We run machine tending cells in customers' shops, are paid by the spindle hour and do our own repairs. Each cell needs a six-axis robot arm on a stand, with a gripper that loads vises into two five-axis machining centres.

1. Volume is 1,000 a year. The cost aim is 40,000 euros for arm, stand and gripper, without the controller.
2. Rated load is 165 kg at the tool flange, tool included. Reach is 2,655 mm from the base axis to the wrist centre.
3. The base turns through a full circle, with no dead sector.
4. Base, shoulder and elbow reach 100 deg/s, and the three wrist axes 160 deg/s.
5. It returns to a taught position within 0.1 mm.
6. The tool face follows ISO 9409-1-125-6-M10. With the gripper's lines fitted, forearm and flange turn 160 degrees each way, and the wrist bends 80 degrees each way at any flange angle.
7. The gripper takes vises of 50 kg, 160 to 220 mm wide, with at least 900 N per jaw. Both sides of a vise have a pocket for a key 22 mm wide, 38 mm high and 14 mm deep, with 10 mm corner radii.
8. All axes and the gripper hold their load if power or air fails.
9. If the control fails at full speed and load, the base rotation is stopped mechanically, and only cheap parts are spoiled.
10. The stand, with its connections, stays within 1.1 m square and is bolted to concrete. The whole weighs at most 1,700 kg and takes truck forks of 125 x 50 mm.
11. Coolant mist and chips: IP54.
12. Any motor can be changed in the cell.
13. The separate controller supplies 200 V three-phase for motors, 90 V for brakes, 5 V for encoders and 24 V for the tool. Switched air at 5 bar, from an 8 mm tube, must be available on the arm for later tools.

---

The axes are J1 (base), J2 (shoulder), J3 (elbow), J4 (forearm roll), J5 (wrist bend) and J6 (flange).

**What the load does to the arm**

1. **Link lengths.** With J2 76 degrees forward and the wrist centre level with J3, the reach is 312 + 1,075 x sin 76° + √(1,280² + 225²) = 2,655 mm. The load then acts on J2 with 165 x 9.81 x 2.558 m = 4,140 N m. With the links I estimate 8,700 N m on J2 and 3,600 N m on J3. A longer forearm and shorter lower arm lose: each 100 mm moved forward adds 162 N m to J3, whose reducer (3,724 N m) has 124 left.

2. **Balancing the shoulder.** Without help J2 needs nearly twice its 4,410 N m reducer. A counterweight 600 mm behind the axis would need 5,330 / (9.81 x 0.6) = 905 kg, which breaks the mass limit. I use three nested springs in a swinging case. At full lean they pull with 24 kN on a lever of 222 mm, or 5,330 N m. J2 keeps at most an estimated 4,100 N m, near 30 degrees forward. The outer spring sees about 600 MPa, so the springs are shot-peened and pre-set.

**Links for the cost aim**

3. **Iron, with one exception.** At 1,000 a year, sand-cast ductile iron gives hollow links with bosses and cable windows in one piece. Welded links need more labour, and aluminium throughout costs more metal. Only the forearm is aluminium A356: iron would make it about 2.6 times as heavy, and J3 has no room for that.

4. **Lower arm.** It is a closed box with 11 mm walls. The harness enters at one window and leaves at another, with about 120 mm of wall between them. One long slot would open the box to twisting.

5. **Stand.** It is only plates, so it is welded from S235, without a pattern. The floor plate is 25.4 mm thick, and the 30 mm top is faced after welding.

**Drives for the 0.1 mm aim**

6. **Reducers.** At full reach 0.1 mm is 0.13 arc minutes, so ordinary planetary gears have too much play. All axes have bought cycloidal reducers whose main bearings also carry the link. Two motor sizes, 30 and 12 N m, cover six axes and keep the operator's spares few.

| Axis | Load, N m | Reducer rated, N m | Motor at output, N m | Speed, deg/s | Motor, rpm |
|---|---|---|---|---|---|
| J1 | acceleration | 3,136 | 5,425 | 130 | 3,918 |
| J2 | 4,100 | 4,410 | 6,030 | 115 | 3,853 |
| J3 | 3,600 | 3,724 | 5,550 | 125 | 3,854 |
| J4, J5 | 348 | 1,225 | 1,586 | 180 | 3,965 |
| J6 | off-centre loads | 600 | 1,066 | 260 | 3,849 |

   J1's peak of 7,840 N m turns an estimated 2,200 kg m² to full speed in 0.64 s. Every motor has a brake. On J2 it holds 35 x 201 = 7,035 N m.

7. **Wrist motors at the elbow.** Two 11 kg motors at the wrist would add 22 x 9.81 x 1.28 = 276 N m to J3, more than it has left. So all three sit above the elbow axis, behind the gear case, and turn concentric shafts: tubes of 44 and 28 mm and a 15 mm bar. Bevel gears carry J5 and J6 round the bend. The bend housing stands on two legs, one on the J5 reducer and one on a 6816 bearing.

**A full circle, and its end**

8. **Lines through J1.** An outside loop would snag over 370 degrees. Seven lines run through an 80 mm pipe, so the J1 reducer is hollow and its motor stands beside it on a 124:24 gear pair. About 1.18 m between the grips spreads 185 degrees to 157 degrees a metre.

9. **A stop that moves.** A fixed block as wide as the 40 mm dog takes 17 degrees at radius 272 mm and leaves 343. Here the dog drags a buffer along a trough, so the stops lie beyond ±185 degrees. The buffer is a steel tube that folds by 50 mm at an estimated 127 kN and takes 6.3 kJ, against 5.7 kJ in the loaded arm.

**Holding a vise**

10. **Gripper drive.** A plain air cylinder needs only 1,800 mm² per jaw at 5 bar, but lets go when air fails. I use one ball screw with right- and left-hand threads, belt-driven by a 2 N m motor with a brake. The thrust is 2π x 2 / 0.005 = 2,513 N, which the two jaws share; after friction each has about 1,050 N. Hardened keys fill the vise's pockets, so shape holds the vise against sliding and turning.

**Lines outside the arm**

11. A sleeve runs from the swivel body through the lower arm to the underside of the elbow's gear case, where a potted box branches the lines. Each arm motor unplugs. A corrugated hose in a spring-return holder carries the tool leads. The air unit with three valves sits under the same gear case.

**Making**

- Links: sand-cast with cores, 3 mm machining stock and drafted walls, then bored. 
- Gears: 16MnCr5, hobbed, case-hardened, bores ground.
- Pins, flange, pipe and sleeves: turned.
- Brackets, sheet covers and fingers: laser-cut, some folded.
- Gripper beam and jaws: sawn from aluminium extrusion; both rail seats are milled in one holding.
- Coder caps: 6,000 a year pay for an injection mould, in PBT-GF30.
- Gaskets: die-cut NBR.
- Bought: motors, reducers, bevel pairs, bearings, seals, ball screw, rails and connectors.

**Assembly and service**

1. Weld, face and anchor the stand.
2. Fit the centre gear and J1 reducer to the upturned swivel body, then screw on the base from below, lay the lines through J1 with their slack loop, and bolt both to the stand.
3. Add the J1 motor, J2 reducer, lower arm and J2 motor.
4. Close the spring pack in a press, and pin the balancer on with the arm upright.
5. Hang the elbow with its reducer; add the J3 motor, shafts, forearm and wrist motors.
6. Build the wrist on a bench and slide it on to the shafts.
7. Fit the rest of the harness, covers and gripper; fill with grease; set the zeros with a gauge in reamed holes.

For service, the gripper's motor comes off with its belt case, and each arm motor with its gear. The arm is propped first, because the brake leaves with the motor. On J2 a prop isn't enough: at full lean the balancer's 5,330 N m outweighs the empty arm's 8,700 - 4,140 = 4,560 N m and swings it up, so before release it needs a strut, bolted between swivel body and lower arm, that adjusts to any angle at which the motor may die and holds J2's 4,100 N m both ways. Its length, its seats on the two castings and a lever that never vanishes over J2's 136 degrees are still to be worked out, and the model below doesn't have it.

**Check against the brief**

1. Cost: not costed; offers for drives and castings must be added up before release. Iron castings, two motor sizes and the plate stand serve it.
2. Reach: met. Load: not shown, even with its centre at the flange: by estimate J3 has only 3% in hand and J2 7%, so the links must be weighed and the balancer's pull measured. With it 300 mm further out, J2 sees about 4,590 N m and J3 4,090, both above their ratings. That stays open: the buyer hasn't yet said how far out the 165 kg may sit, and there both axes need larger reducers.
3. Full circle: met, 370 degrees.
4. Speeds: met, at least 115 and 180 deg/s, with all motors under their 4,000 rpm.
5. Repeatability: to be tested.
6. Tool face: met, six M10 on 125 mm round an 80 mm recess. Turning and bending with lines: to be tested. The hose clamp clears the wrist at any flange angle up to 90 degrees of bend, and beyond that the controller must keep it off the inside of the bend. Whether the hose itself has room over 180 degrees of turning is open.
7. Gripper: met. The key tips open to 246 mm, the finger faces close to 138 mm, and each jaw gives 1,050 N. With a vise it weighs 24 + 50 = 74 kg.
8. Holding: met on the arm: brakes hold 7,035 N m on J2 against 4,100, 35 x 185 = 6,475 on J3 against 3,600, and the table's motor torques on the wrist. The gripper's brake needs 2,100 x 0.005 / (2π) = 1.7 N m, and its rating must still be found out.
9. Crash stop: missed if the motor still drives. At 7,840 N m it adds 7,840 x 0.05 / 0.272 = 1.4 kJ, and the tube has 0.6 kJ to spare, so the controller's stop circuit must cut its power. That circuit may fail with the control, and at its 65 A peak the motor gives J1 up to 30 x 65 / 27 x 35 x 124 / 24 = 13,060 N m. A tube for that would fold at 5.7 / 0.05 + 13.06 / 0.272 = 162 kN and bend the 40 mm dog, at 162,000 x 35 / (π x 40³ / 32) = 900 MPa, so the circuit has two channels that work without the motion control. They belong to the controller, and the robot is released only with one that has them. With the power cut: to be tested in a press, but the motor's rotor adds up to 6.5 x 0.047² / 4 x 410² = 0.6 kJ, all that is spare, so the tube must fold further, which takes a longer tube and trough. Its 127 kN alone puts 707 MPa on the dog, too near the 750 at which 42CrMo4 yields, so the dog must be thicker. Whether the arm bears that force unharmed is to be tested too. The table overhangs the buffer by 14 mm, so renewing it means taking the arm off its stand. To avoid that, the table's rim needs a notch, which isn't in the model yet.
10. Size: met, 980 x 1,012 mm over the connectors. A 20 mm cable bent to four diameters takes about 100 mm, and behind straight hoods, which reach 1,030 mm, it would miss by about 30 mm. So the hoods have side entry, and their cables turn down at most 218 + 100 = 318 mm from the middle, where the floor plate reaches 490 mm. The signal inlet sits at the end of the panel, so that its cable doesn't cover the battery case. Mass: met, 1,464 kg estimated. Fork pockets of 150 x 85 mm: met; tipping on the forks and the floor's strength are to be tested.
11. IP54: to be tested. The gripper's driver sits under a hood that is open at one end, so it has a sealed case of its own.
12. Motor change: met by layout, but missed on J2 until the strut is there; the time is to be tested.
13. Supplies: met: the drives take the four voltages, and the 8 mm tube feeds three 24 V valves on the arm.

One more weak spot: the small J6 bearings last an estimated 5,000 h at 15 rpm under 490 N m that turns with the flange. The buyer still has to name the hours he needs; more than these take a larger J6 reducer.

design.py (build123d, millimetres) builds the pieces and their assembly, and ends with product, the parts list, where each made piece names the folder of its shop programs. Its other words: bodies: what moves as one, the first standing still; joins: how the copies of a body hold; joints: a tree, each at 0 in the pose drawn; stops: copies that meet at the end of a range; loops: pins that close a linkage; couples: gears, screws, belts and cables; followers: pushed along until they touch; springs: their two ends; cables: drawn only; order: each copy with the way it comes from, and how far; show: about six seconds of the product at work; stands: false if it is held, hung or bolted down; mounted: what a wall, door or bench holds; pushed: stays until it is moved on; yearly: how many are made in a year; spec: the ratings, loads, sizes and flows of such a product; drives: what moves each axis; tools: tool points with their payload. Part 1 of 6:

FILE: design.py
"""Six-axis machine tending robot for 165 kg, reach 2655, on a welded riser, with a servo gripper for vises."""

import functools
import math
from typing import NamedTuple

from build123d import *


# ---------------------------------------------------------------- axes
# Each link has x forward, y to the robot's left and z up when all axes stand at zero.
SHOULDER_X, SHOULDER_Z = 312, 670
LOWER_ARM = 1075
ELBOW_OFFSET = 225
FOREARM = 1280
WRIST = 215
POSE = {"J1": 44, "J2": -51, "J3": 55, "J4": 2, "J5": 66, "J6": 0}
RANGE = {"J1": (-185, 185), "J2": (-60, 76), "J3": (-180, 79), "J4": (-360, 360), "J5": (-125, 125), "J6": (-360, 360)}
SPEED = {"J1": 130, "J2": 115, "J3": 125, "J4": 180, "J5": 180, "J6": 260}
PAYLOAD = 165

# ---------------------------------------------------------------- fits and standards
PLAY = 0.05  # comes off pilots (H7/h7) and running shafts
EASY = 0.25  # comes off a spigot that only has to find its place
SLIP = 0.02  # of ground shafts and rings that are pushed home by hand, H7/h6
TIGHT = 0.02  # interference of press fits
SNUG = 0.01  # of a shaft in its ball bearing, k5
DRIVEN = 0.08  # of a bush or pipe that only its fit holds
END_PLAY = 0.1  # of two bearings whose outer rings slide in one housing
STACK_PLAY = 0.3  # the same, across a joint between two housings
LEAD = 0.5  # lead-in chamfer
RAMP, RAMP_ANGLE = 3, 20  # the lead-in that an O-ring slides over
RAMP_RISE = RAMP * math.tan(math.radians(RAMP_ANGLE))
STOCK = 3  # machining stock on castings
DRAFT = 1.5
PITCH = {3: 0.5, 4: 0.7, 5: 0.8, 6: 1, 8: 1.25, 10: 1.5, 12: 1.75, 16: 2, 20: 2.5, 24: 3}
CLEAR = {3: 3.4, 4: 4.5, 5: 5.5, 6: 6.6, 8: 9, 10: 11, 12: 13.5, 16: 17.5, 20: 24}
CAP_HEAD = {3: (5.5, 2.5), 4: (7, 3), 5: (8.5, 4), 6: (10, 5), 8: (13, 6), 10: (16, 8), 12: (18, 10), 16: (24, 14), 20: (30, 17)}  # ISO 4762
WASHERS = {10: (10.5, 20, 2), 12: (13, 24, 2.5), 20: (21, 37, 3)}  # ISO 7089
KEY = {4: (4, 2.5, 1.8), 5: (5, 3, 2.3), 6: (6, 3.5, 2.8), 8: (7, 4, 3.3), 10: (8, 5, 3.3)}  # DIN 6885: height, depth in shaft and in hub
# Inner rings are pressed on and outer rings slide, but for the few that hold a shaft lengthwise by their fit
BEARINGS = {"6001": (12, 28, 8), "6005": (25, 47, 12), "6010": (50, 80, 16), "6802": (15, 24, 5), "6805": (25, 37, 7), "6906": (30, 47, 9), "6809": (45, 58, 7),
            "6909": (45, 68, 12), "6911": (55, 80, 13), "6816": (80, 100, 10), "6822": (110, 140, 16), "6805 DT": (25, 37, 7)}
CLASS_C4 = ("6802", "6805", "6805 DT")  # thin rings that are both pressed; the others have clearance C3
WAY = {"+X": (1, 0, 0), "-X": (-1, 0, 0), "+Y": (0, 1, 0), "-Y": (0, -1, 0), "+Z": (0, 0, 1), "-Z": (0, 0, -1)}


def facing(way, x=0, y=0, z=0):
    """The plane through a point that looks one way; its own x is the link's x, or its z where it looks along x."""
    return Plane((x, y, z), x_dir=WAY["+Z" if "X" in way else "+X"], z_dir=WAY[way])


def polar(r, angle):
    return r * math.cos(math.radians(angle)), r * math.sin(math.radians(angle))


def circle_of(d, count, first=0):
    return [polar(d / 2, first + 360 * k / count) for k in range(count)]


def four(u, v):
    return [(u, v), (-u, v), (-u, -v), (u, -v)]


def box(u0, u1, v0, v1, r=0):
    (u0, u1), (v0, v1) = sorted((u0, u1)), sorted((v0, v1))
    return [(u0, v0, r), (u1, v0, r), (u1, v1, r), (u0, v1, r)]


def cut_corners(u, v, corner, r=0):
    half = [(u, corner - v), (u, v - corner), (u - corner, v), (corner - u, v)]
    return [(s * a, s * b, r) for s in (1, -1) for a, b in half]


class Seat(NamedTuple):
    """A machined round face or bore, from its floor outward.

    kind: "face", "fit", "way" (bored to let a gear pass), "back" (cut from behind a flange) or "groove". ramp: an O-ring enters this fit."""
    floor: Plane
    d: float
    depth: float
    kind: str = "face"
    inner: float = 0
    ramp: bool = False


class Holes(NamedTuple):
    """Like holes, from a face inward. kind: "drill", "ream", "tap" or "flat" (a counterbore)."""
    face: Plane
    spots: list
    d: float
    depth: float
    kind: str = "drill"
    through: bool = True
    fine: float = 0

    def pitch(self):
        return self.fine or PITCH[self.d]


class Screws(NamedTuple):
    """Like screws. face: that of the tapped piece; grip: what they clamp, with any washer; wall: where the thread runs right through; fine: its pitch."""
    face: Plane
    spots: list
    d: int
    length: int
    grip: float
    wall: float = 0
    fine: float = 0
    washer: bool = False

    def clamped(self):
        return self.grip - (WASHERS[self.d][2] if self.washer else 0)

    def tapped(self):
        return Holes(self.face, self.spots, self.d, self.wall or math.ceil(self.length - self.grip + 1.5 * PITCH[self.d]), "tap", bool(self.wall), self.fine)

    def passed(self):
        return Holes(self.face.offset(self.clamped()), self.spots, CLEAR[self.d], self.clamped())

    def sunk(self, depth, d=0):
        return Holes(self.face.offset(self.clamped() + depth), self.spots, d or CAP_HEAD[self.d][0] + 1.5, depth, "flat", False)

    def seen_from(self, place):
        """The same screws in the coordinates of a piece that lies at place."""
        return self.moved(place.inverse())

    def moved(self, place):
        return self._replace(face=Plane(place * self.face.location))


class Motor(NamedTuple):
    """AC servo motor with brake: flange face on z = 0, shaft toward -z."""
    rating: str
    square: int
    flange: int
    length: int
    pilot: float
    circle: int
    screw: tuple
    shaft: int
    shaft_length: int
    key: tuple
    seal: tuple  # outside diameter and width of the lip seal in its pilot, which keeps the gears' grease from its winding and its brake
    kg: float

    def screws(self, place):
        return Screws(Plane(place), circle_of(self.circle, 4, 45), *self.screw, self.flange)


class Reducer(NamedTuple):
    """Two-stage cycloidal reducer with its main bearings: output face on z = 0, input side toward +z."""
    ratio: int
    rated: int
    kg: float
    d: int
    pilot: int
    carrier: int
    bore: int
    length: int
    case: tuple  # from, to
    flange: tuple  # from, to
    case_ring: tuple  # circle, count, thread
    case_tapped: bool
    out_ring: tuple  # circle, count in each of three groups, degrees between them, thread
    dowel: int
    o_ring: int
    sunk: int = 0  # where the output screws pass through the carrier, their heads lie this deep in it
    case_sunk: int = 0  # where the case screws go in from the output side, their heads lie this deep in the flange
    case_step: int = 0  # degrees between the case screws, where they stand in four groups

    def case_spots(self):
        circle, count, _ = self.case_ring
        if self.case_step:
            return [spot for k in range(count // 4) for spot in circle_of(circle, 4, 45 + self.case_step * (k - (count / 4 - 1) / 2))]
        return circle_of(circle, count, 180 / count)

    def out_spots(self):
        circle, count, step, _ = self.out_ring
        return [polar(circle / 2, group + step * (k - (count - 1) / 2)) for group in (0, 120, 240) for k in range(count)]

    def out_screws(self, place, length, grip):
        return Screws(facing("-Z"), self.out_spots(), self.out_ring[3], length, grip).moved(place)

    def through_screws(self, place, length):
        return Screws(Plane(place), self.out_spots(), self.out_ring[3], length, self.length - self.sunk)

    def dowel_hole(self, place):
        return Holes(Plane(place), [(-self.out_ring[0] / 2, 0)], self.dowel, self.dowel + 1, "ream", False)


def zero_hole(axis, angle, r, z):
    """Each joint has a reamed hole on both its links. At its zero the two stand parallel, and take the two pins of the mastering gauge."""
    return Holes(Plane(axis.location * Rot(0, 0, angle) * facing("+X", r + 1, 0, z).location), [(0, 0)], 6, 9, "ream", False)


# ---------------------------------------------------------------- bought drives
MAIN_MOTOR = Motor("5.5 kW 30 N m 4000 rpm, 200 V 27 A, 65 A peak, brake 35 N m 90 V", 174, 18, 250, 114.3, 200, (12, 35), 32, 58, (10, 32), (47, 7), 27)
WRIST_MOTOR = Motor("2.7 kW 12 N m 4000 rpm, 200 V 13 A, 32 A peak, brake 12 N m 90 V", 130, 12, 180, 110, 145, (8, 25), 24, 40, (8, 25), (40, 7), 11)
CAP_D, CAP_HEIGHT, CAP_WALL, CAP_FOOT = 80, 42, 2.5, 42
CAP_O_RING = 79
CAP_SCREWS = Screws(Plane.XY, four(34, 34), 4, 10, CAP_WALL)
BOARD_D, BOARD_T, BOARD_POST = 62, 1.6, 10
BOARD_SCREWS = Screws(Plane.XY.offset(BOARD_POST), [(0, 25), (0, -25)], 3, 8, BOARD_T)
BOARD_PLUG = (19, 0, BOARD_POST - 3.6)  # the mouth of its socket
# thread, pitch, distance from the motor's back, length, rating
PLUGS = {"Power plug": (40, 1.5, 75, 60, "6 pins, 630 V 70 A"), "Coder plug": (17, 1, 22, 40, "8 pins, 60 V 3 A")}
SOCKET_HEIGHT, PLUG_NUT = 14, 9
WRIST_REDUCER = Reducer(61, 1225, 11.5, 205, 172, 156, 52, 70, (6, 66), (28, 54), (188, 16, 8), False, (136, 7, 15, 8), 8, 100)
REDUCERS = {
    "J1": Reducer(35, 3136, 98, 470, 410, 370, 110, 125, (10, 110), (40, 90), (440, 24, 12), False, (280, 4, 22, 16), 12, 240, case_sunk=13),
    "J2": Reducer(201, 4410, 62, 370, 316, 284, 52, 118, (8, 114), (50, 78), (342, 20, 12), True, (236, 6, 16, 16), 12, 190),
    "J3": Reducer(185, 3724, 36, 295, 248, 222, 52, 104, (6, 100), (34, 60), (272, 16, 12), False, (186, 7, 13, 12), 10, 150),
    "J4": WRIST_REDUCER,
    "J5": WRIST_REDUCER._replace(out_ring=(112, 4, 24, 10), o_ring=138, sunk=11),
    "J6": Reducer(41, 600, 6.5, 168, 140, 124, 37 + SLIP, 58, (5, 54), (14, 42), (154, 12, 6), False, (100, 4, 24, 8), 6, 72, case_step=15),
}
R1, R2, R3, R4, R5, R6 = REDUCERS.values()
PLUG, DRAIN_PLUG = dict(d=10, length=8, grip=0, fine=1), dict(d=16, length=12, grip=0, fine=1.5)
SCREW_PLUGS = {10: ("Grease plug", 14, 5, 7.3), 16: ("Drain plug", 21, 8, 23)}  # DIN 908: collar, socket, grams
CORD, CORD_GROOVE = 3, (4.2, 2.4)  # O-rings, and their groove's width and depth: squeezed 20%
GASKET_T, GASKET_GAP = 1, 0.8
SET_SCREW = (8, 12)  # ISO 4026
BUFFER_D, BUFFER_T, BUFFER_STUD = 34, 18, (8, 12)
# J2 and J3 each have a cast lug with a buffer on both faces, and two dogs that meet these squarely just past the ends of the range
LUG_HALF, DOG_T, OVERRUN = 22, 36, 2
BUFFER_SEATS = [Screws(Plane(Pos(0, side * LUG_HALF) * Rot(side * (DRAFT - 90), 0, 0)), [(0, 0)], *BUFFER_STUD, 0) for side in (-1, 1)]
# the lines through J1: diameter, and angle round the middle of the pipe
LINES, LINE_CIRCLE = {"signal trunk": (12, 66), "power trunk": (20, 126), "air": (8, 180), "J1 Power plug": (14, 230), "J1 Coder plug": (7, 280),
                      "J2 Coder plug": (7, 330), "J2 Power plug": (14, 20)}, 50

# ---------------------------------------------------------------- riser
FLOOR_PLATE, FLOOR_CORNER, FLOOR_T = 490, 65, 25.4  # half width
TOP_PLATE, TOP_CORNER, TOP_T = (385, 325), 30, 30  # half sizes; faced after welding
WALL_X, WALL_Y, WALL_H, WALL_T = 320, 296, 155, 12.7  # walls and welds stand clear of the base bolts
FORK_POCKET = (80, 230, 25, 110)
GUSSET_Y, GUSSET_FOOT, GUSSET_TOP = 150, 90, 50
RISER = FLOOR_T + WALL_H + TOP_T
ANCHORS = four(455, 362) + four(380, 442)

# ---------------------------------------------------------------- base
FOOT_X, FOOT_Y, FOOT_T = 325, 305, 32
BASE_BACK, BOX_FRONT, BOX_Y, NECK_Y, BOX_Z, BOX_WALL = -446, -312, 235, 172, 185, 12
J1_FACE, DECK_Z, NECK_Z = 200, 165, 175
J1_AT = Pos(0, 0, J1_FACE)
J1_CARRIER_TURN = 30  # it brings the gap between two groups of screws over the drain
J1_ON_BASE = J1_AT * Rot(0, 0, J1_CARRIER_TURN)
BASE_CONE = [(0, 10), (590, 10), (590, FOOT_T - 1), (548, 44, 30), (480, 175, 120), (470, 236, 3), (428, 236, 3), (424, J1_FACE + 7, 3),
             (364, J1_FACE + 7), (362, J1_FACE + STOCK), (0, J1_FACE + STOCK)]
BASE_ROOM = [(0, -10), (530, -10), (516, 40, 40), (452, DECK_Z - 2, 20), (100, DECK_Z - 2, 8), (98, 220), (0, 220)]
PANEL_T = 4.76
PANEL_SEAT = facing("-X", BASE_BACK, 0, 98)
PANEL_AT = PANEL_SEAT.offset(GASKET_GAP).location
PANEL_OUTLINE, PANEL_OPENING = box(-78, 78, -226, 226, 8), box(-52, 52, -198, 198, 12)
PANEL_SCREWS = Screws(Plane.XY.offset(-GASKET_GAP), four(66, 212) + four(66, 70), 6, 16, PANEL_T + GASKET_GAP)
INLETS = [(-27, 125), (27, 125), (0, -140)]  # power for J1 and J2, power for J3 to J6, and signal; their cables leave toward the panel's ends
INLET_CUTOUT, INLET_HOLES = (17.5, 54), four(16, 65)  # half sizes: the face of a size 24 B heavy-duty connector
INLET_SCREWS = Screws(Plane.XY.offset(PANEL_T), [(u + a, v + b) for u, v in INLETS for a, b in INLET_HOLES], 4, 8, 4, PANEL_T)
BATTERY_V = -18
BATTERY_SCREWS = Screws(Plane.XY.offset(PANEL_T), [(a, BATTERY_V + b) for a, b in four(44, 44)], 4, 8, 4, PANEL_T)
AIR_INLET = Holes(Plane.XY.offset(PANEL_T), [(40, 43)], 12, PANEL_T, "tap", fine=1)
LUG_T, STAR_T = 1.3, 0.7  # an earth lug, and the serrated washer under it
PANEL_EARTH = Screws(Plane((-40, 42, 0), WAY["-Y"], WAY["-Z"]), [(0, 0)], 6, 10, LUG_T + STAR_T, PANEL_T)
BASE_EARTH = Screws(facing("-X", BOX_FRONT - BOX_WALL - 9, 170, 98), [(0, 0)], 6, 10, LUG_T + STAR_T)  # on a bare, faced boss
WASHER_T = WASHERS[20][2]
BASE_BOLTS = Screws(Plane.XY, four(270, 215) + four(230, 260), 20, 60, FOOT_T - 2 + WASHER_T, TOP_T, washer=True)
BASE_SPOT_FACES = BASE_BOLTS.sunk(2, 42)
BASE_DOWEL, BASE_DOWELS = 16, [(298, 272), (298, -272)]
J1_OUT_SCREWS = R1.out_screws(J1_ON_BASE, 60, J1_FACE - DECK_Z)
PIPE_D, PIPE_BORE, PIPE_COLLAR, PIPE_SPIGOT, PIPE_LENGTH = 90, 80, (138, 6), (106, 6), 193  # the reducer's carrier holds its collar down
PIPE_Z, PIPE_O_RING = J1_FACE - PIPE_COLLAR[1], PIPE_SPIGOT[0] + 4
DRAIN = (0, 105)  # the grease of J1 runs down through the carrier here, and out through the deck
BASE_PORT = Screws(facing("+Y", y=237, z=181), [(0, 0)], **DRAIN_PLUG)
GRIP_T, GRIP_DROP = 20, 70  # of the two blocks that grip the lines before and after J1
BASE_GRIP_SCREWS = Screws(facing("-Z", -178, 0, DECK_Z), [(0, 56), (0, -56)], 6, 30, GRIP_T)
# Middles and directions of the loose, greased turn that the lines make in the base. With the pipe it puts 1.18 m between the grips,
# so they twist by 160 degrees a metre, and it pays out what they shorten
SLACK_LOOP = [((-168, 0, DECK_Z - GRIP_DROP), (1, 0, 0)), ((-70, -58, 83), (0.5, -0.85, -0.15)), ((-2, -153, 65), (0.85, -0.55, 0)), ((112, -170, 57), (0.95, 0.25, -0.2)),
              ((194, -92, 44), (0.45, 0.9, 0)), ((207, 30, 44), (-0.35, 0.95, 0)), ((118, 99, 46), (-1, 0.1, 0.05)), ((17, 54, 80), (-0.5, -0.65, 0.55))]
# The dog of J1 drags a buffer along a bar until it meets the end of its trough, so that the stops lie more than a turn apart.
# The buffer is a steel tube between two blocks. In a crash it folds by 50 mm at 127 kN, takes 6.3 kJ, and is renewed
J1_DOG_R, J1_DOG_D, J1_DOG_Z, J1_DOG_BOSS = 272, 40, (248, 356), 68
STOP_WALLS, STOP_TOP, STOP_FLOOR, STOP_END = (-348, -170, 193), 281, 200, 138  # back, front and half width at the parting
STOP_SHELF, STOP_SWEEP = 231, 2 * J1_DOG_R + J1_DOG_D + 8  # where the dog passes over the trough's ends
CRUSH_D, CRUSH_WALL, CRUSH_LENGTH, DRAG_X, DRAG_Z = 50.8, 3.4, 70, -270, 255
DRAG_HALF, DRAG_T, DRAG_CHAMFER, DRAG_SPIGOT = 29, 10, 5, (CRUSH_D - 2 * CRUSH_WALL - 2 * EASY, 5)
DRAG_OUTLINE = box(-DRAG_HALF, DRAG_HALF, STOP_FLOOR + 0.4 - DRAG_Z, 29, 6)  # its foot runs just over the floor, which keeps it upright
DRAG_BAR_D, DRAG_BAR_HALF, DRAG_HOLE, DRAG_BAR_Z = 15.875, 188, 16, 216
DRAG_TRAVEL = STOP_END - CRUSH_LENGTH / 2 - DRAG_T
STOP_HALF = DRAG_HALF + 4
STOP_WAY = box(DRAG_X - STOP_HALF, DRAG_X + STOP_HALF, -STOP_END, STOP_END, 9)
DRAG_SCREW_WAY = Holes(facing("-X", STOP_WALLS[0], STOP_END + 30, DRAG_BAR_Z), [(0, 0)], CLEAR[8], 54, through=False)
DRAG_SET_SCREW = Holes(DRAG_SCREW_WAY.face.offset(-DRAG_SCREW_WAY.depth), [(0, 0)], SET_SCREW[0], 18, "tap")
STOP_DRAIN = Holes(facing("-X", STOP_WALLS[0], 0, STOP_FLOOR + 5.5), [(0, 0)], 10, 46)
J1_ZERO = -25
BASE_CUTS = [
    Seat(facing("-Z"), 1060, STOCK),
    Seat(Plane(J1_AT), R1.carrier, 7, "fit"),
    Seat(facing("+Z", z=PIPE_Z), PIPE_COLLAR[0], PIPE_COLLAR[1], "fit"), Seat(facing("+Z", z=PIPE_Z - CORD_GROOVE[1]), PIPE_O_RING + CORD_GROOVE[0], CORD_GROOVE[1]),
    Seat(facing("+Z", z=PIPE_Z - PIPE_SPIGOT[1] - 1), PIPE_SPIGOT[0], PIPE_SPIGOT[1] + 1 - CORD_GROOVE[1], "fit"),
    Seat(PANEL_SEAT, 530, 10), BASE_EARTH._replace(grip=0).sunk(STOCK, 26),
    BASE_SPOT_FACES, BASE_BOLTS.passed(), Holes(facing("+Z", z=FOOT_T), BASE_DOWELS, BASE_DOWEL, FOOT_T + 1, "ream"),
    J1_OUT_SCREWS.sunk(2, 30), J1_OUT_SCREWS.passed(), R1.dowel_hole(J1_ON_BASE), BASE_GRIP_SCREWS._replace(grip=0).sunk(2, 26), BASE_GRIP_SCREWS.tapped(),
    PANEL_SCREWS.moved(PANEL_AT).tapped(), BASE_EARTH.tapped(),
    BASE_PORT.sunk(9, 30), BASE_PORT.tapped(), Holes(BASE_PORT.face, [(0, 0)], BASE_PORT.d - BASE_PORT.fine, BASE_PORT.face.origin.Y - DRAIN[1], through=False),
    Holes(Plane(J1_AT), [DRAIN], 18, J1_FACE - BASE_PORT.face.origin.Z + 8, "flat", False),
    *[Holes(facing(way, DRAG_X, side * (DRAG_BAR_HALF + 1), DRAG_BAR_Z), [(0, 0)], DRAG_HOLE, DRAG_BAR_HALF - STOP_END + 2) for way, side in (("+Y", 1), ("-Y", -1))],
    DRAG_SCREW_WAY, DRAG_SET_SCREW, STOP_DRAIN, zero_hole(Plane.XY, J1_ZERO, 236, 222),
]

# ---------------------------------------------------------------- balancer; x runs from its pivot to the crank pin
PIVOT_X, BALANCER_Y, PIVOT_Z = -240, 180, 625
CRANK, CRANK_ANGLE = 225, 185  # on the lower arm, from its x toward its z
CRANK_X, CRANK_Z = polar(CRANK, CRANK_ANGLE)
CASE_BACK, CASE_FRONT, CASE_BORE, TRUNNION_Y = -345, 205, 250, 158
CASE_ROWS = [(104, CASE_BACK - STOCK), (150, CASE_BACK - STOCK), (152, CASE_BACK + 1), (222, CASE_BACK + 3, 12), (270, CASE_BACK + 50, 30), (270, 145, 10),
             (298, 165, 6), (298, CASE_FRONT + STOCK), (245, CASE_FRONT + STOCK), (245, CASE_BACK + 52, 15), (210, CASE_BACK + 16, 8), (104, CASE_BACK + 16)]
FRONT_PLATE_AF, FRONT_PLATE_T = 298, 34
CASE_SCREWS = Screws(facing("+X", CASE_FRONT), circle_of(274, 8, 22.5), 10, 50, FRONT_PLATE_T)
EYEBOLT_HOLE = Holes(facing("+Z", CASE_FRONT - 20, 0, FRONT_PLATE_AF / 2), [(0, 0)], 12, 18, "tap", False)
CASE_CAP_D, CASE_CAP_T = 146, 4.76
CASE_CAP_SCREWS = Screws(facing("-X", CASE_BACK), circle_of(126, 4, 45), 6, 16, CASE_CAP_T, 16)
PIN_D, BUSH_D, TRUNNION_BUSH, EYE_WIDTH, EYE_R, EYE_LENGTH = 40, 44, 20, 40, 34, 76
PIN_FLANGE, TRUNNION_SHANK, BRACKET_Y = (76, 8), 48, 212
PIN_SCREWS = Screws(Plane.XY, circle_of(62, 3, 90), 6, 20, PIN_FLANGE[1])
ROD_D, ROD_THREAD, ROD_BODY, ROD_ENDS = 38, 24, 450, (36, 38)
ROD_FLATS = (32, 18)  # across and long, for the spanner that holds the rod against its nut and its eye
GUIDE_D, GUIDE_LENGTH, GUIDE_FLANGE = 54, 80, (76, 8)
DISC_DISH, DISC_BORE, DISC_T = 97, 84, 14
# Outside diameter, wire and active coils of the three springs, which are ground flat at their ends, shot-peened and pre-set.
# Together they pull with 10 kN where the arm is upright, and with 24 kN at 600 MPa, 60 mm short of solid, at the front end of J2
SPRINGS = {"Outer spring": (238, 22, 7.5), "Inner spring": (188, 18, 10), "Core spring": (146, 14, 13.5)}  # wound to alternate hands, drawn as tubes
SPRING_FREE = 645
CASE_CUTS = [
    Seat(facing("+X", CASE_FRONT), 310, STOCK), Seat(facing("+X", CASE_FRONT - 8), CASE_BORE, 8, "fit"), Seat(facing("-X", CASE_BACK), 160, STOCK),
    *[seat for way, s in (("+Y", 1), ("-Y", -1)) for seat in (Seat(facing(way, y=s * TRUNNION_Y), 100, STOCK),
                                                              Seat(facing(way, y=s * (TRUNNION_Y - TRUNNION_BUSH)), BUSH_D - TIGHT, TRUNNION_BUSH, "fit"))],
    CASE_SCREWS.tapped(), CASE_CAP_SCREWS.tapped(), EYEBOLT_HOLE,
]

# ---------------------------------------------------------------- swivel body
TABLE_Z, TABLE_TOP, TABLE_D, DRUM_D, DRUM_TOP = J1_FACE + R1.flange[1], 333, 510, 396, 378
LEFT_EAR = [(150, 120), (125, 345, 40), (60, 402, 40), (-305, 402, 25), (-305, -48, 25), (-150, -48)]
RIGHT_EAR = [(135, -120), (-140, -120), (-140, -288, 40), (128, -288, 20)]
J1_MODULE, J1_TEETH = 2.5, (24, 124)
TOWER_X, TOWER_Y = polar(J1_MODULE * sum(J1_TEETH) / 2, -100)
TOWER_TOP = 540
J1_MOTOR_AT = Pos(TOWER_X, TOWER_Y, TOWER_TOP) * Rot(0, 0, 180)
CENTRE_GEAR_Z, CENTRE_GEAR_WIDTH, SLEEVE_D, CENTRE_BEARING_Z = 331, 22, 110, 362
FOOT_BEARING_Z = J1_FACE + R1.length - 16  # the lower bearing of the centre gear stands in the carrier, and bears its weight
PINION_BEARING_Z = CENTRE_BEARING_Z + 2  # the pinion has its own bearing in the foot of the tower, next to its teeth
PINION_JOURNAL, PINION_SEAT, PINION_BEARING_WIDTH = BEARINGS["6010"]
TOWER_NECK = PINION_BEARING_Z + PINION_BEARING_WIDTH + 6
TOWER_ROOM = [(0, 322), (104, 322, 8), (104, CENTRE_BEARING_Z - 6), (92, CENTRE_BEARING_Z), (PINION_SEAT - 2 * STOCK, CENTRE_BEARING_Z), (PINION_SEAT - 2 * STOCK, TOWER_NECK - 5),
              (104, TOWER_NECK + 20), (108, TOWER_TOP + 9), (0, TOWER_TOP + 9)]
BOSS_TOP = 398
SWIVEL_ROOM = [(0, 280), (R1.pilot - 2 * STOCK, 280), (R1.pilot - 2 * STOCK - 2, 309), (360, 309), (356, 330, 4), (334, 332, 4), (330, CENTRE_BEARING_Z, 6),
               (102, CENTRE_BEARING_Z), (98, 405), (0, 405)]
J2_FACE = 140
J2_AT = facing("-Y", SHOULDER_X, J2_FACE, SHOULDER_Z).location
RING_D, RING_Y = 396, (-38, J2_FACE - R2.flange[1])
MOTOR_WALL = 28  # thick enough that no screw hole reaches the grease
J2_FLOOR = J2_FACE - R2.length - 2
J2_MOTOR_Y = J2_FLOOR - MOTOR_WALL
J2_MOTOR_AT = facing("-Y", SHOULDER_X, J2_MOTOR_Y, SHOULDER_Z).location * Rot(0, 0, -90)
OUTLET = [(36, -99)]  # for grease, low in the motor's wall; the inlet is on the far side of the reducer
J2_OUTLET = Screws(facing("-Y", SHOULDER_X, J2_MOTOR_Y, SHOULDER_Z), OUTLET, **PLUG, wall=MOTOR_WALL)
J2_STOP_R, J2_STOP_ANGLE, J2_STOP_Y = 224, 300, 116
J2_LUG_AT = Pos(SHOULDER_X, 0, SHOULDER_Z) * Rot(0, -J2_STOP_ANGLE, 0) * facing("+Y", J2_STOP_R, J2_STOP_Y).location
J2_LUG_ROOT = [(-30, -132, 10), (30, -132, 10), (52, -56, 10), (23, -19), (-23, -19), (-52, -56, 10)]
J2_ZERO = 20
PEDESTAL, PEDESTAL_Y = [(95, 320), (246, 320), (262, 420, 120), (420, 530), (312, 670), (135, 640)], (-30, 48)
PEDESTAL_RIBS, RIB_T = [(150, 186, 520), (218, 108, 470)], 24  # x, half width at the table, top
BRIDGE, BRIDGE_Y = [(-296, 320), (-125, 320), (-125, 560, 60), (150, 610), (250, 835), (-290, 665, 50)], (BALANCER_Y - BRACKET_Y - STOCK + 1, 8)
BRACKET = [(-298, 320), (-30, 320), (-212, 672, 48), (-288, 672, 44)]
J1_CASE_SCREWS = Screws(facing("-Z", z=TABLE_Z), R1.case_spots(), 12, 55, R1.flange[1] - R1.flange[0] - R1.case_sunk)
TOP_GRIP_SCREWS = Screws(facing("+Z", z=BOSS_TOP), [(0, 64), (0, -64)], 6, 30, GRIP_T)
J2_CASE_SCREWS = Screws(facing("+Z", z=R2.flange[1]), R2.case_spots(), 12, 120, RING_Y[1] - RING_Y[0]).moved(J2_AT)
TRUNNIONS_AT = [facing(way, PIVOT_X, BALANCER_Y + s * BRACKET_Y, PIVOT_Z).location for way, s in (("+Y", 1), ("-Y", -1))]
HARNESS_D, HARNESS_END = 56, (335, -110, 54)  # its sleeve ends under the gear case, so far from J3
CLAMP_T, CLAMP_WIDTH, CLAMP_FOOT, CLAMP_BEND = 2.28, 40, 56, 3
CLAMP_SCREWS = Screws(Plane.XY, [(44, 0), (-44, 0)], 5, 8, CLAMP_T)
TABLE_CLAMP_AT = Pos(30, 300, TABLE_TOP + 62)
J1_PORTS = Screws(facing("+Z", z=DRUM_TOP), [(90, -90), (-105, 95)], **PLUG, wall=DRUM_TOP - CENTRE_BEARING_Z)
PINION_BORE = Seat(facing("+Z", TOWER_X, TOWER_Y, CENTRE_BEARING_Z - 1), PINION_SEAT + SLIP, TOWER_NECK - CENTRE_BEARING_Z + 2, "way")  # the cast cone leads into it
SWIVEL_CUTS = [
    Seat(facing("-Z", z=TABLE_Z), R1.d + 6, STOCK), Seat(facing("-Z", z=312), R1.pilot, 312 - TABLE_Z, "fit", ramp=True),
    Seat(facing("-Z", z=CENTRE_BEARING_Z + 16 + STACK_PLAY), 140 + SLIP, 16 + STACK_PLAY, "fit"), Seat(facing("-Z", z=CENTRE_BEARING_Z + 18), 128, 2),
    Seat(facing("-Z", z=CENTRE_BEARING_Z + 30), 110, 12, "fit"),
    Seat(Plane(J1_MOTOR_AT), 250, STOCK), Seat(Plane(J1_MOTOR_AT).offset(-8), MAIN_MOTOR.pilot, 8, "fit"), Seat(Plane(TABLE_CLAMP_AT), 130, STOCK),
    Seat(facing("+Y", SHOULDER_X, RING_Y[1], SHOULDER_Z), RING_D + 4, STOCK),
    Seat(facing("+Y", SHOULDER_X, J2_FLOOR, SHOULDER_Z), R2.pilot, RING_Y[1] - J2_FLOOR, "fit", ramp=True),
    Seat(facing("-Z", J1_DOG_R, 0, TABLE_Z), J1_DOG_BOSS + 2, STOCK), Seat(facing("-Z", J1_DOG_R, 0, J1_DOG_Z[1]), J1_DOG_D, J1_DOG_Z[1] - TABLE_Z, "fit"),
    Seat(facing("-Y", SHOULDER_X, RING_Y[0], SHOULDER_Z), RING_D + 4, STOCK), Seat(Plane(J2_MOTOR_AT), 244, STOCK),
    Seat(Plane(J2_MOTOR_AT).offset(-MOTOR_WALL), MAIN_MOTOR.pilot, MOTOR_WALL, "fit"), *[seat.moved(J2_LUG_AT).tapped() for seat in BUFFER_SEATS],
    *[cut for at in TRUNNIONS_AT for cut in (Seat(Plane(at), 80, 6), Seat(Plane(at).offset(-46), TRUNNION_SHANK, 46, "fit"), PIN_SCREWS.moved(at).tapped())],
    J1_CASE_SCREWS.tapped(), TOP_GRIP_SCREWS.tapped(), J2_CASE_SCREWS.passed(), MAIN_MOTOR.screws(J1_MOTOR_AT).tapped(),
    MAIN_MOTOR.screws(J2_MOTOR_AT).tapped(), CLAMP_SCREWS.moved(TABLE_CLAMP_AT).tapped(), J1_PORTS.tapped(), J2_OUTLET.tapped(),
    zero_hole(Plane.XY, J1_ZERO, TABLE_D / 2, 308), zero_hole(facing("+Y", SHOULDER_X, 0, SHOULDER_Z), J2_ZERO, RING_D / 2, 45),
]

# ---------------------------------------------------------------- lower arm
ARM_PARTING, ARM_FACE, ARM_WALL = 200, 310, 11
# height, back, front, inner side, outer side
ARM_ROWS = [(0, -170, 190, 102, 228), (70, -150, 191, 100, 236), (140, -122, 190, 90, 268), (210, -100, 188, 76, 301), (280, -86, 185, 76, 310),
            (350, -78, 182, 83, 310), (420, -74, 179, 93, 310), (520, -72, 175, 110, 310), (640, -72, 170, 134, 310), (760, -74, 164, 157, 310),
            (870, -84, 158, 175, 310), (970, -108, 152, 185, 310), (1075, -135, 145, 187, 310)]
HUB_D, HUB_Y, HUB_RECESS, HUB_WEB = 396, (96, 238), 300, 180
HEAD_D, HEAD_Y, HEAD_RECESS, HEAD_WEB = 304, (183, 316), 236, 294
J3_FACE = 200
EAR_R, EAR_Y, FORK_Y = 44, (122, 234), (BALANCER_Y - 23, BALANCER_Y + 23)
ARM_MIDDLE = 50  # of its outer face
# The harness goes in at one window and out at the other. Under the cover the wall runs on between them, so that the beam stays a closed box
CABLE_WINDOWS, WINDOW_WIDTH = ((385, 535), (655, 815)), 78
CORE_HOLE = (100, 335, 50)
ARM_COVER, ARM_COVER_T = (82, 115), 2.28  # half sizes
ARM_COVER_AT = facing("+Y", ARM_MIDDLE, ARM_FACE + 4, 595).location
ARM_COVER_SCREWS = Screws(Plane.XY, four(68, 100), 6, 12, ARM_COVER_T)
CLAMP_PLATE_T, CLAMP_PLATE_REACH = 6.35, 95
CLAMP_PLATE_AT = facing("+Y", 20, ARM_FACE + 4, 280).location
CLAMP_PLATE_SCREWS = Screws(Plane.XY, [(44, 0), (-44, 0)], 6, 16, CLAMP_PLATE_T)
UPPER_PLATE_AT = facing("+Y", ARM_MIDDLE, ARM_FACE + 12, 855).location * Rot(0, 0, 180)
ARM_BOSSES = Holes(facing("+Y", y=ARM_FACE + 8), [(145, -290), (142, -385), (130, -790), (-42, -790), (-42, -895)], 10, 14, "tap", False)
J2_ON_ARM = facing("-Y", y=J2_FACE).location
J3_ON_ARM = facing("-Y", y=J3_FACE, z=LOWER_ARM).location * Rot(0, 0, -90)
J2_OUT_SCREWS = R2.out_screws(J2_ON_ARM, 65, HUB_WEB - J2_FACE)
J3_OUT_SCREWS = R3.out_screws(J3_ON_ARM, 110, HEAD_WEB - J3_FACE)
CRANK_PIN_AT = facing("+Y", CRANK_X, EAR_Y[1], CRANK_Z).location
J2_PORTS = Screws(facing("+Y", y=HUB_WEB), [(0, 0)], **PLUG, wall=HUB_WEB - J2_FACE)
J3_PORTS = Screws(facing("+Y", y=HEAD_WEB, z=LOWER_ARM), [(0, -45), (0, 45)], **PLUG, wall=14)
J3_STOP_R, J3_STOP_Y, J3_LUG_TAIL = 180, 157, 70
J3_LUG_AT = facing("-Y", 0, J3_STOP_Y, LOWER_ARM - J3_STOP_R).location * Rot(0, 0, -90)
J3_ZERO = -135
ARM_CUTS = [
    Seat(Plane(J2_ON_ARM), R2.carrier, 6, "fit"), Seat(Plane(J3_ON_ARM), R3.carrier, 4, "fit"),
    Seat(facing("+Y", y=HUB_WEB), 276, STOCK), Seat(facing("+Y", y=HEAD_WEB, z=LOWER_ARM), 216, STOCK),
    Seat(Plane(CRANK_PIN_AT), 80, 10), Seat(Plane(CRANK_PIN_AT).offset(EAR_Y[0] - EAR_Y[1]), PIN_D, EAR_Y[1] - EAR_Y[0], "fit"),
    J2_OUT_SCREWS.passed(), J3_OUT_SCREWS.passed(), R2.dowel_hole(J2_ON_ARM), R3.dowel_hole(J3_ON_ARM), J2_PORTS.tapped(), J3_PORTS.tapped(),
    PIN_SCREWS.moved(CRANK_PIN_AT).tapped(), *[seat.moved(J3_LUG_AT).tapped() for seat in BUFFER_SEATS],
    zero_hole(facing("+Y"), J2_ZERO, HUB_D / 2 - 3, 112), zero_hole(facing("+Y", z=LOWER_ARM), J3_ZERO, HEAD_D / 2, 194),
]
ARM_PADS = [ARM_COVER_SCREWS.moved(ARM_COVER_AT).tapped(), CLAMP_PLATE_SCREWS.moved(CLAMP_PLATE_AT).tapped(),
            CLAMP_PLATE_SCREWS.moved(UPPER_PLATE_AT).tapped(), ARM_BOSSES]
ARM_CUTS += [cut for pad in ARM_PADS for cut in (Holes(pad.face.offset(STOCK), pad.spots, 30, STOCK, "flat", False), pad)]

# ---------------------------------------------------------------- elbow housing
J3_AT = facing("-Y", y=J3_FACE).location
ELBOW_FACE, J3_FLOOR = J3_FACE - R3.flange[1], J3_FACE - R3.length - 2
J3_MOTOR_Y = J3_FLOOR - MOTOR_WALL
J3_MOTOR_AT = facing("-Y", y=J3_MOTOR_Y).location
GEARCASE_BACK, GEARCASE_PARTING, GEARCASE_FRONT, GEARCASE_HALF = 160, 290, 310, 140
GEARCASE_ROOM, GEARCASE_MOUTH = (182, 284, 124), 170
APRON = (-92, 136, -30, 20)  # right, left, foot, thickness
ELBOW_WEB, ELBOW_WEB_Y = [(-20, 130), (40, -128), (280, -26), (280, 200), (150, 200)], (72, 132)  # as deep as the hub, for the side loads of J1
WRIST_MODULE, WRIST_TEETH, WRIST_GEAR_WIDTH = 2, (30, 65), 18
WRIST_MOTOR_ANGLE = {"J4": 45, "J5": 135, "J6": 225}  # round the forearm, from y toward z
GEAR_X = {"J4": 260, "J5": 232, "J6": 204}  # back faces
WRIST_MOTOR_AT = {axis: facing("-X", GEARCASE_BACK, y, ELBOW_OFFSET + z).location * Rot(0, 0, -90 if z < 0 else 0)
                  for axis, angle in WRIST_MOTOR_ANGLE.items() for y, z in [polar(WRIST_MODULE * sum(WRIST_TEETH) / 2, angle)]}
J6_BEARING_X = 181
J3_CASE_SCREWS = Screws(facing("+Y", y=ELBOW_FACE), R3.case_spots(), 12, 45, R3.flange[1] - R3.flange[0])
FOREARM_FLANGE = (256, 22)
FOREARM_CIRCLE = 224
# tightened to 90 N m, each pulls with 42 kN, which is 140 MPa under its hardened washer
FOREARM_SCREWS = Screws(facing("+X", GEARCASE_FRONT, 0, ELBOW_OFFSET), circle_of(FOREARM_CIRCLE, 12), 12, 40, FOREARM_FLANGE[1] + WASHERS[12][2], washer=True)
FOREARM_O_RING = GEARCASE_MOUTH + 4
FOREARM_DOWEL = polar(FOREARM_CIRCLE / 2, 195)
PAD = GEARCASE_HALF - STOCK  # spot faces on the gear case's sides
BRACKET_AT = facing("+Y", 236, PAD, 240).location
BRACKET_T, BRACKET_DROP, BRACKET_REACH, BRACKET_HALF = 6.35, 38, 125, 56
BRACKET_SCREWS = Screws(Plane.XY, [(30, 0), (-30, 0)], 5, 12, BRACKET_T)
JUNCTION_AT = facing("-X", GEARCASE_PARTING - APRON[3], 8, 30).location  # behind the apron
JUNCTION_SCREWS = Screws(facing("-Z"), [(24, -40), (24, 40)], 6, 30, APRON[3])
J3_OUTLET = Screws(Plane(J3_MOTOR_AT), OUTLET, **PLUG, wall=MOTOR_WALL)
HOLDER_AT = facing("+Z", 230, 0, ELBOW_OFFSET + PAD).location
FITTING_SCREWS = Screws(Plane.XY, [(0, 48), (0, -48)], 6, 12, 6)
AIR_AT = facing("+X", GEARCASE_PARTING - 2, 20, -12).location
GEARCASE_PORTS = Screws(facing("-Y", 235, -PAD, ELBOW_OFFSET), [(0, 64), (0, -64)], **PLUG, wall=PAD - GEARCASE_ROOM[2])
ELBOW_CUTS = [
    Seat(FOREARM_SCREWS.face, 270, STOCK), Seat(facing("+X", GEARCASE_ROOM[1], 0, ELBOW_OFFSET), GEARCASE_MOUTH, GEARCASE_FRONT - CORD_GROOVE[1] - GEARCASE_ROOM[1], "fit"),
    Seat(facing("+X", J6_BEARING_X - STACK_PLAY, 0, ELBOW_OFFSET), 47 + SLIP, 11 + STACK_PLAY, "fit"), Seat(facing("+X", J6_BEARING_X - 2, 0, ELBOW_OFFSET), 42, 2),
    Seat(facing("+Y", y=ELBOW_FACE), 302, STOCK), Seat(facing("+Y", y=J3_FLOOR), R3.pilot, ELBOW_FACE - J3_FLOOR, "fit", ramp=True),
    Seat(Plane(J3_MOTOR_AT), 256, STOCK), Seat(Plane(J3_MOTOR_AT).offset(-MOTOR_WALL), MAIN_MOTOR.pilot, MOTOR_WALL, "fit"),
    Seat(FOREARM_SCREWS.face.offset(-CORD_GROOVE[1]), FOREARM_O_RING + CORD_GROOVE[0], CORD_GROOVE[1]),
    *[Seat(Plane(at), 180, STOCK) for at in WRIST_MOTOR_AT.values()], GEARCASE_PORTS.sunk(STOCK, 24),
    *[cut for at in WRIST_MOTOR_AT.values() for cut in (Seat(Plane(at).offset(-22), WRIST_MOTOR.pilot, 22, "fit"), WRIST_MOTOR.screws(at).tapped())],
    Seat(Plane(BRACKET_AT), 150, 4), Seat(Plane(HOLDER_AT), 146, 4), Seat(Plane(AIR_AT), 130, 2),
    J3_CASE_SCREWS.tapped(), MAIN_MOTOR.screws(J3_MOTOR_AT).tapped(), FOREARM_SCREWS.tapped(), GEARCASE_PORTS.tapped(),
    Holes(FOREARM_SCREWS.face, [FOREARM_DOWEL], 10, 10, "ream", False), BRACKET_SCREWS.moved(BRACKET_AT).tapped(),
    *[FITTING_SCREWS.moved(at).tapped() for at in (HOLDER_AT, AIR_AT)], JUNCTION_SCREWS.moved(JUNCTION_AT).passed(), J3_OUTLET.tapped(),
    zero_hole(facing("+Y"), J3_ZERO, 149, 128),
]

# ---------------------------------------------------------------- forearm and its three shafts, along x from J3
J4_FACE = -226  # from the wrist centre
FOREARM_END = FOREARM + J4_FACE - R4.flange[1]
J4_FLOOR = FOREARM + J4_FACE - R4.length - 2
SPIGOT_X, FRONT_BEARING_X = GEARCASE_FRONT - 6, J4_FLOOR - 21
# DIN 472, 80. The aluminium lets go of the front bearing's fit when it is warm, so a circlip holds that bearing and the input gear of J4
FRONT_CLIP_X, FRONT_GROOVE = FRONT_BEARING_X + BEARINGS["6911"][2], (83.5, 2.65, "groove")
# Lip seals at both ends keep the forearm dry, and one in each gap between the shafts parts the wrist's grease from the gear case's
SEALS = {"Forearm seal": (55, 72, 8), "J5 shaft seal": (28, 40, 7), "J6 shaft seal": (15, 24, 7), "Bend seal": (80, 100, 7), "Pipe seal": (PIPE_D, 110, 12)}
BACK_SEAL_X, FRONT_SEAL_X = SPIGOT_X + 23, FRONT_BEARING_X - 10  # the floors of their seats
FOREARM_OUTSIDE = [(GEARCASE_MOUTH + 2 * STOCK, SPIGOT_X - STOCK), (GEARCASE_MOUTH + 2 * STOCK, GEARCASE_FRONT - STOCK), (256, GEARCASE_FRONT - STOCK),
                   (256, 334), (194, 336, 4), (152, 390, 150), (131, 470, 400), (128, 925, 50), (205, 976, 10), (205, FOREARM_END + STOCK)]
FOREARM_INSIDE = [(R4.pilot - 2 * STOCK, FOREARM_END + STOCK), (R4.pilot - 2 * STOCK, J4_FLOOR + STOCK), (66, J4_FLOOR + STOCK), (66, 945, 3), (106, 931, 20),
                  (109, 465, 400), (138, 345, 15), (66, 333, 3), (66, SPIGOT_X - STOCK)]
FOREARM_PADS = [(485, 78), (650, 76), (810, 74)]  # x, height
J4_CASE_SCREWS = Screws(facing("+X", FOREARM_END), R4.case_spots(), 8, 40, R4.flange[1] - R4.flange[0])
FOREARM_AT = Pos(0, 0, ELBOW_OFFSET)
J4_PORT = Screws(facing("-Z", J4_FLOOR + 3, 0, -100), [(0, 0)], **PLUG, wall=16)  # the wrist's grease goes in here, and leaves at its two covers
FOREARM_CUTS = [
    Seat(facing("-X", SPIGOT_X), 190, STOCK), Seat(facing("-X", GEARCASE_FRONT), 270, 6, inner=GEARCASE_MOUTH - 2 * PLAY),
    Seat(facing("-X", SPIGOT_X + 13), 80 + SLIP, 13, "fit"), Seat(facing("+X", GEARCASE_FRONT + FOREARM_FLANGE[1]), 270, 6, "back", 198),
    Seat(facing("+X", FOREARM_END), 215, STOCK), Seat(facing("+X", J4_FLOOR), R4.pilot, FOREARM_END - J4_FLOOR, "fit", ramp=True),
    Seat(facing("+X", FRONT_BEARING_X), 80 - TIGHT, J4_FLOOR - FRONT_BEARING_X, "fit"), Seat(facing("+X", FRONT_CLIP_X), *FRONT_GROOVE),
    *[Seat(facing(way, x), SEALS["Forearm seal"][1], 10, "fit") for way, x in (("-X", BACK_SEAL_X), ("+X", FRONT_SEAL_X))],
    J4_PORT.sunk(STOCK, 18), J4_PORT.tapped(), zero_hole(facing("+X"), -90, R4.d / 2, 990),
    Holes(facing("-X", GEARCASE_FRONT), FOREARM_SCREWS.spots, CLEAR[12], FOREARM_FLANGE[1]), J4_CASE_SCREWS.tapped(),
    Holes(facing("-X", GEARCASE_FRONT), [(FOREARM_DOWEL[0], -FOREARM_DOWEL[1])], 10, 11, "ream", False),
    *[Holes(facing("+Z", x, 0, z), [(0, 0)], 8, 9, "tap", False) for x, z in FOREARM_PADS],
]
# diameter, bore of the tube, back end, front end, and the middle and length of both keys
SHAFTS = {"J4": (44, 31.75, 269, 976, ((306, 28), (942, 32))), "J5": (28, 19.05, 243, 1150, ((255, 20), (1108, 50))), "J6": (15, 0, 183, 1235, ((212, 50), (1206, 50)))}
SHAFT_KEY, SHAFT_LEAD = 5, 1  # the sliding keys bear 55 MPa at most at the peak torque; the gears at the back are pressed on too
# Both hubs on the J4 shaft reach through the forearm's seals. Their keyways are blind, and behind each an O-ring seals on the shaft
HUB_O_RING_X, HUB_GROOVE = (275, 968), SHAFTS["J4"][0] + 2 * CORD_GROOVE[1]
SHAFT_RAMP = [(SHAFTS["J4"][0] - 1.4, 0.3), (SHAFTS["J4"][0], 2.2)]  # at both its ends, for those rings
STEADY_SEAT = (24, 13)  # in the front of the J5 tube: a seal, and a bearing that centres the J6 shaft
# half sections of the three gears, from their back faces
GEAR_D = WRIST_MODULE * (WRIST_TEETH[1] + 2)
GEAR_HUBS = {
    "J4": [(52, 8), (52, 7), (58 + SLIP, 7), (58 + SLIP, 0), (GEAR_D, 0), (GEAR_D, 18), (62, 18), (62, 44), (55 + SNUG, 44), (55 + SNUG, 70)],
    "J5": [(42, 10), (42, 9), (47 + SLIP, 9), (47 + SLIP, 0), (GEAR_D, 0), (GEAR_D, 18), (49, 18), (49, 28), (45 + SNUG, 28), (45 + SNUG, 35)],
    "J6": [(30 + SNUG, -23), (30 + SNUG, -14), (35, -14), (35, 0), (GEAR_D, 0), (GEAR_D, 18), (35, 18), (35, 28), (30 + SNUG, 28), (30 + SNUG, 37)],
}
PINION_GAP = 6  # from a motor's flange to the hub on its shaft
KEY_RELIEF = 6  # a groove that the keyway's tool runs out into
DRAW_SCREW, DRAW_HOLE = Screws(Plane.XY, [(0, 0)], 8, 30, 12), (CLEAR[8], 20)

# ---------------------------------------------------------------- wrist, from its centre
J4_ON_WRIST = facing("-X", J4_FACE).location
J5_FACE = -78
J5_AT = facing("-Y", y=J5_FACE).location
WRIST_FLANGE, BARREL_D, BARREL_END = (168, 18), 92, 48
NECK_BEARING, CROSS_BEARING = 86, 42  # from the wrist centre
J4_OUT_SCREWS = R4.out_screws(J4_ON_WRIST, 30, WRIST_FLANGE[1])
J5_OUT_SCREWS = R5.through_screws(J5_AT, 70)
FLANGE_PAD = (90, 34)  # a flat for a cable bracket: height, half length

RECESS_R, RECESS_ANGLES, RECESS_WIDTH, RECESS_FLOOR = 71, (76, 122), 16, J5_FACE + 16  # above and below, in the back of the J5 flange
LARGE_WAY, SMALL_WAY = 64.5, 43.6  # bored round the bevel gears
# Both bearings of the cross shaft sit in one sleeve on the wrist body. Its outside is the journal of the bend housing's second leg, with a ball bearing and a lip seal
INNER_BEARING_Y, SIDE_BEARING_Y, SIDE_BEARING_END = 34, 56, 68
BEND_SEAL_Y, LEG_BEARING_Y, SLEEVE_END = 55, 62.5, 74
JOURNAL_D, LEG_BORE, LEG_BEARING_WIDTH = BEARINGS["6816"]
SLEEVE_PILOT, SLEEVE_O_RING, SLEEVE_COLLAR, SLEEVE_SUNK = 54, 58, 85, 4.5
SLEEVE_SCREWS = Screws(Plane.XY.offset(BARREL_END), circle_of(69, 8, 22.5), 4, 30, SLEEVE_END - SLEEVE_SUNK - BARREL_END)
WRIST_BODY_CUTS = [
    *[cut for at, deep in ((J4_ON_WRIST, END_PLAY - J4_FACE - NECK_BEARING), (J5_AT, END_PLAY - J5_FACE - CROSS_BEARING)) for cut in (
        Seat(Plane(at).offset(4), 204, STOCK), Seat(Plane(at), R4.carrier, 4, "fit"), Seat(Plane(at).offset(-deep), 68 + SLIP, deep, "fit"),
        Seat(Plane(at).offset(-deep - 7), LARGE_WAY, 7, "way"))],
    Seat(facing("+X", J4_FACE + WRIST_FLANGE[1]), 204, 6, "back", 120), R4.dowel_hole(J4_ON_WRIST), R5.dowel_hole(J5_AT),
    Seat(facing("+Y", y=BARREL_END), 100, STOCK), Seat(facing("+Y", y=BARREL_END - CORD_GROOVE[1]), SLEEVE_O_RING + CORD_GROOVE[0], CORD_GROOVE[1]),
    Seat(facing("+Y", y=INNER_BEARING_Y), SLEEVE_PILOT, BARREL_END - CORD_GROOVE[1] - INNER_BEARING_Y, "fit"), Seat(facing("+Y", y=INNER_BEARING_Y - 6), SMALL_WAY, 6, "way"),
    Holes(Plane(J4_ON_WRIST), J4_OUT_SCREWS.spots, CLEAR[8], WRIST_FLANGE[1]), J5_OUT_SCREWS.tapped(), SLEEVE_SCREWS.moved(facing("+Y").location).tapped(),
]
WRIST_BODY_JIG = [Holes(facing("+Y", J4_FACE + 8, FLANGE_PAD[0]), [(0, 24), (0, -24)], 8, 10, "tap", False),
                  zero_hole(facing("+X"), -90, FLANGE_PAD[0], J4_FACE + 8), zero_hole(facing("+Y"), -90, WRIST_FLANGE[0] / 2, J5_FACE + 6)]
SIDE_TEETH, SIDE_GEAR_Y, SIDE_GEAR_WIDTH = 48, 75, 14
LAYSHAFT_X = WRIST_MODULE * SIDE_TEETH
BEND_RING_Y = (J5_FACE - R5.flange[0], J5_FACE - 5)
# the arm that flares into the ring: y, back, front, and its half width at each of these
BEND_ARM = [(BEND_RING_Y[0] + 2, 40, 104, 90, 60), (BEND_RING_Y[1] - 4, 40, 132, 90, 51), (-62, 72, 150, 62, 46), (-30, 92, 150, 46, 46)]
SIDE_CASE_Y, SIDE_FLOOR, SIDE_HALF, SIDE_COVER_T = (52, 95), 74, 62, 8
TOOL_FLANGE_D, TOOL_FLANGE_T = 160, 18
J6_FACE = WRIST - TOOL_FLANGE_T
J6_AT = facing("-X", J6_FACE).location
BEND_FRONT, J6_FLOOR = J6_FACE - R6.flange[1], J6_FACE - R6.length - 2
SIDE_OUTLINE = [(-SIDE_HALF, -SIDE_HALF, 60), (BEND_FRONT - 1, -SIDE_HALF, 22), (BEND_FRONT - 1, SIDE_HALF, 22), (-SIDE_HALF, SIDE_HALF, 60)]
SIDE_COVER_CORNER = 32
SIDE_COVER_HALF = [(BEND_FRONT - 1, SIDE_HALF - SIDE_COVER_CORNER, 16), (BEND_FRONT - 1 - SIDE_COVER_CORNER, SIDE_HALF, 16), SIDE_OUTLINE[-1]]
SIDE_COVER_OUTLINE = [(x, -z, r) for x, z, r in SIDE_COVER_HALF[::-1]] + SIDE_COVER_HALF
SIDE_COVER_AT = facing("+Y", y=SIDE_CASE_Y[1] + GASKET_GAP).location
SIDE_ROOM_D = WRIST_MODULE * (SIDE_TEETH + 4)
OUT_SEAT = 18  # depth of the last bearing and its circlip
BORE_GROOVE = (49.5, 1.85, "groove")  # DIN 472, 47
SIDE_SPOTS = [(x + u, side * v) for x, angle in ((0, 155), (0, 90), (66, 90), (LAYSHAFT_X, 40)) for u, v in [polar(SIDE_HALF - 5, angle)] for side in (-1, 1)]
SIDE_SCREWS = Screws(Plane.XY.offset(-GASKET_GAP), SIDE_SPOTS, 4, 12, 3.5 + GASKET_GAP)
SIDE_PORT = Screws(Plane.XY.offset(SIDE_COVER_T), [(0, 0)], **PLUG, wall=SIDE_COVER_T)
ROUND_COVER_T, ROUND_COVER_RIM, ROUND_COVER_ROOM = 25, 16, 17
ROUND_COVER_AT = J5_AT * Pos(0, 0, R5.flange[1])
ROUND_PORT = Screws(Plane.XY.offset(ROUND_COVER_T), [(0, 0)], **PLUG, wall=ROUND_COVER_T - ROUND_COVER_ROOM)
J5_CASE_SCREWS = Screws(facing("-Y", y=BEND_RING_Y[0]), R5.case_spots(), 8, 50, R5.flange[1] - R5.flange[0] + ROUND_COVER_RIM - 8)
J6_CASE_SCREWS = Screws(facing("+X", BEND_FRONT), R6.case_spots(), 6, 40, R6.flange[1] - R6.flange[0])
# Grease goes in behind the J6 reducer, and leaves through the tool flange, or past the last bevel gears through the side cover
J6_PORT = Screws(facing("-Z", J6_FLOOR + 3, 0, STOCK - R6.d / 2), [(0, 0)], **PLUG, wall=13)
BEND_CUTS = [
    Seat(facing("+X", BEND_FRONT), 180, STOCK), Seat(facing("+X", J6_FLOOR), R6.pilot, BEND_FRONT - J6_FLOOR, "fit", ramp=True),
    Seat(facing("+X", J6_FLOOR - OUT_SEAT), 47 + SLIP, OUT_SEAT, "fit"), Seat(facing("+X", J6_FLOOR - OUT_SEAT + 12), *BORE_GROOVE),
    Seat(facing("+X", J6_FLOOR - OUT_SEAT - 13), SMALL_WAY, 13, "way"),
    Seat(facing("-Y", y=BEND_RING_Y[0]), 215, STOCK), Seat(facing("-Y", y=BEND_RING_Y[1]), R5.pilot, BEND_RING_Y[1] - BEND_RING_Y[0], "fit"),
    Seat(facing("+Y", 46, SIDE_CASE_Y[1]), 250, STOCK), *[Seat(facing("+Y", x, SIDE_FLOOR), SIDE_ROOM_D, SIDE_CASE_Y[1] - SIDE_FLOOR) for x in (0, LAYSHAFT_X)],
    Seat(facing("+Y", 0, BEND_SEAL_Y), LEG_BORE + SLIP, SIDE_FLOOR - BEND_SEAL_Y, "fit"), Seat(facing("+Y", 0, SIDE_CASE_Y[0] - 1), 92, 5),
    Seat(facing("+Y", LAYSHAFT_X, INNER_BEARING_Y), 47 + SLIP, SIDE_FLOOR - INNER_BEARING_Y, "fit"), Seat(facing("+Y", LAYSHAFT_X, SIDE_BEARING_END), *BORE_GROOVE),
    Seat(facing("+Y", LAYSHAFT_X, INNER_BEARING_Y - 24), SMALL_WAY, 24, "way"),
    J5_CASE_SCREWS.tapped(), J6_CASE_SCREWS.tapped(), SIDE_SCREWS.moved(SIDE_COVER_AT).tapped(), J6_PORT.sunk(STOCK, 18), J6_PORT.tapped(),
]
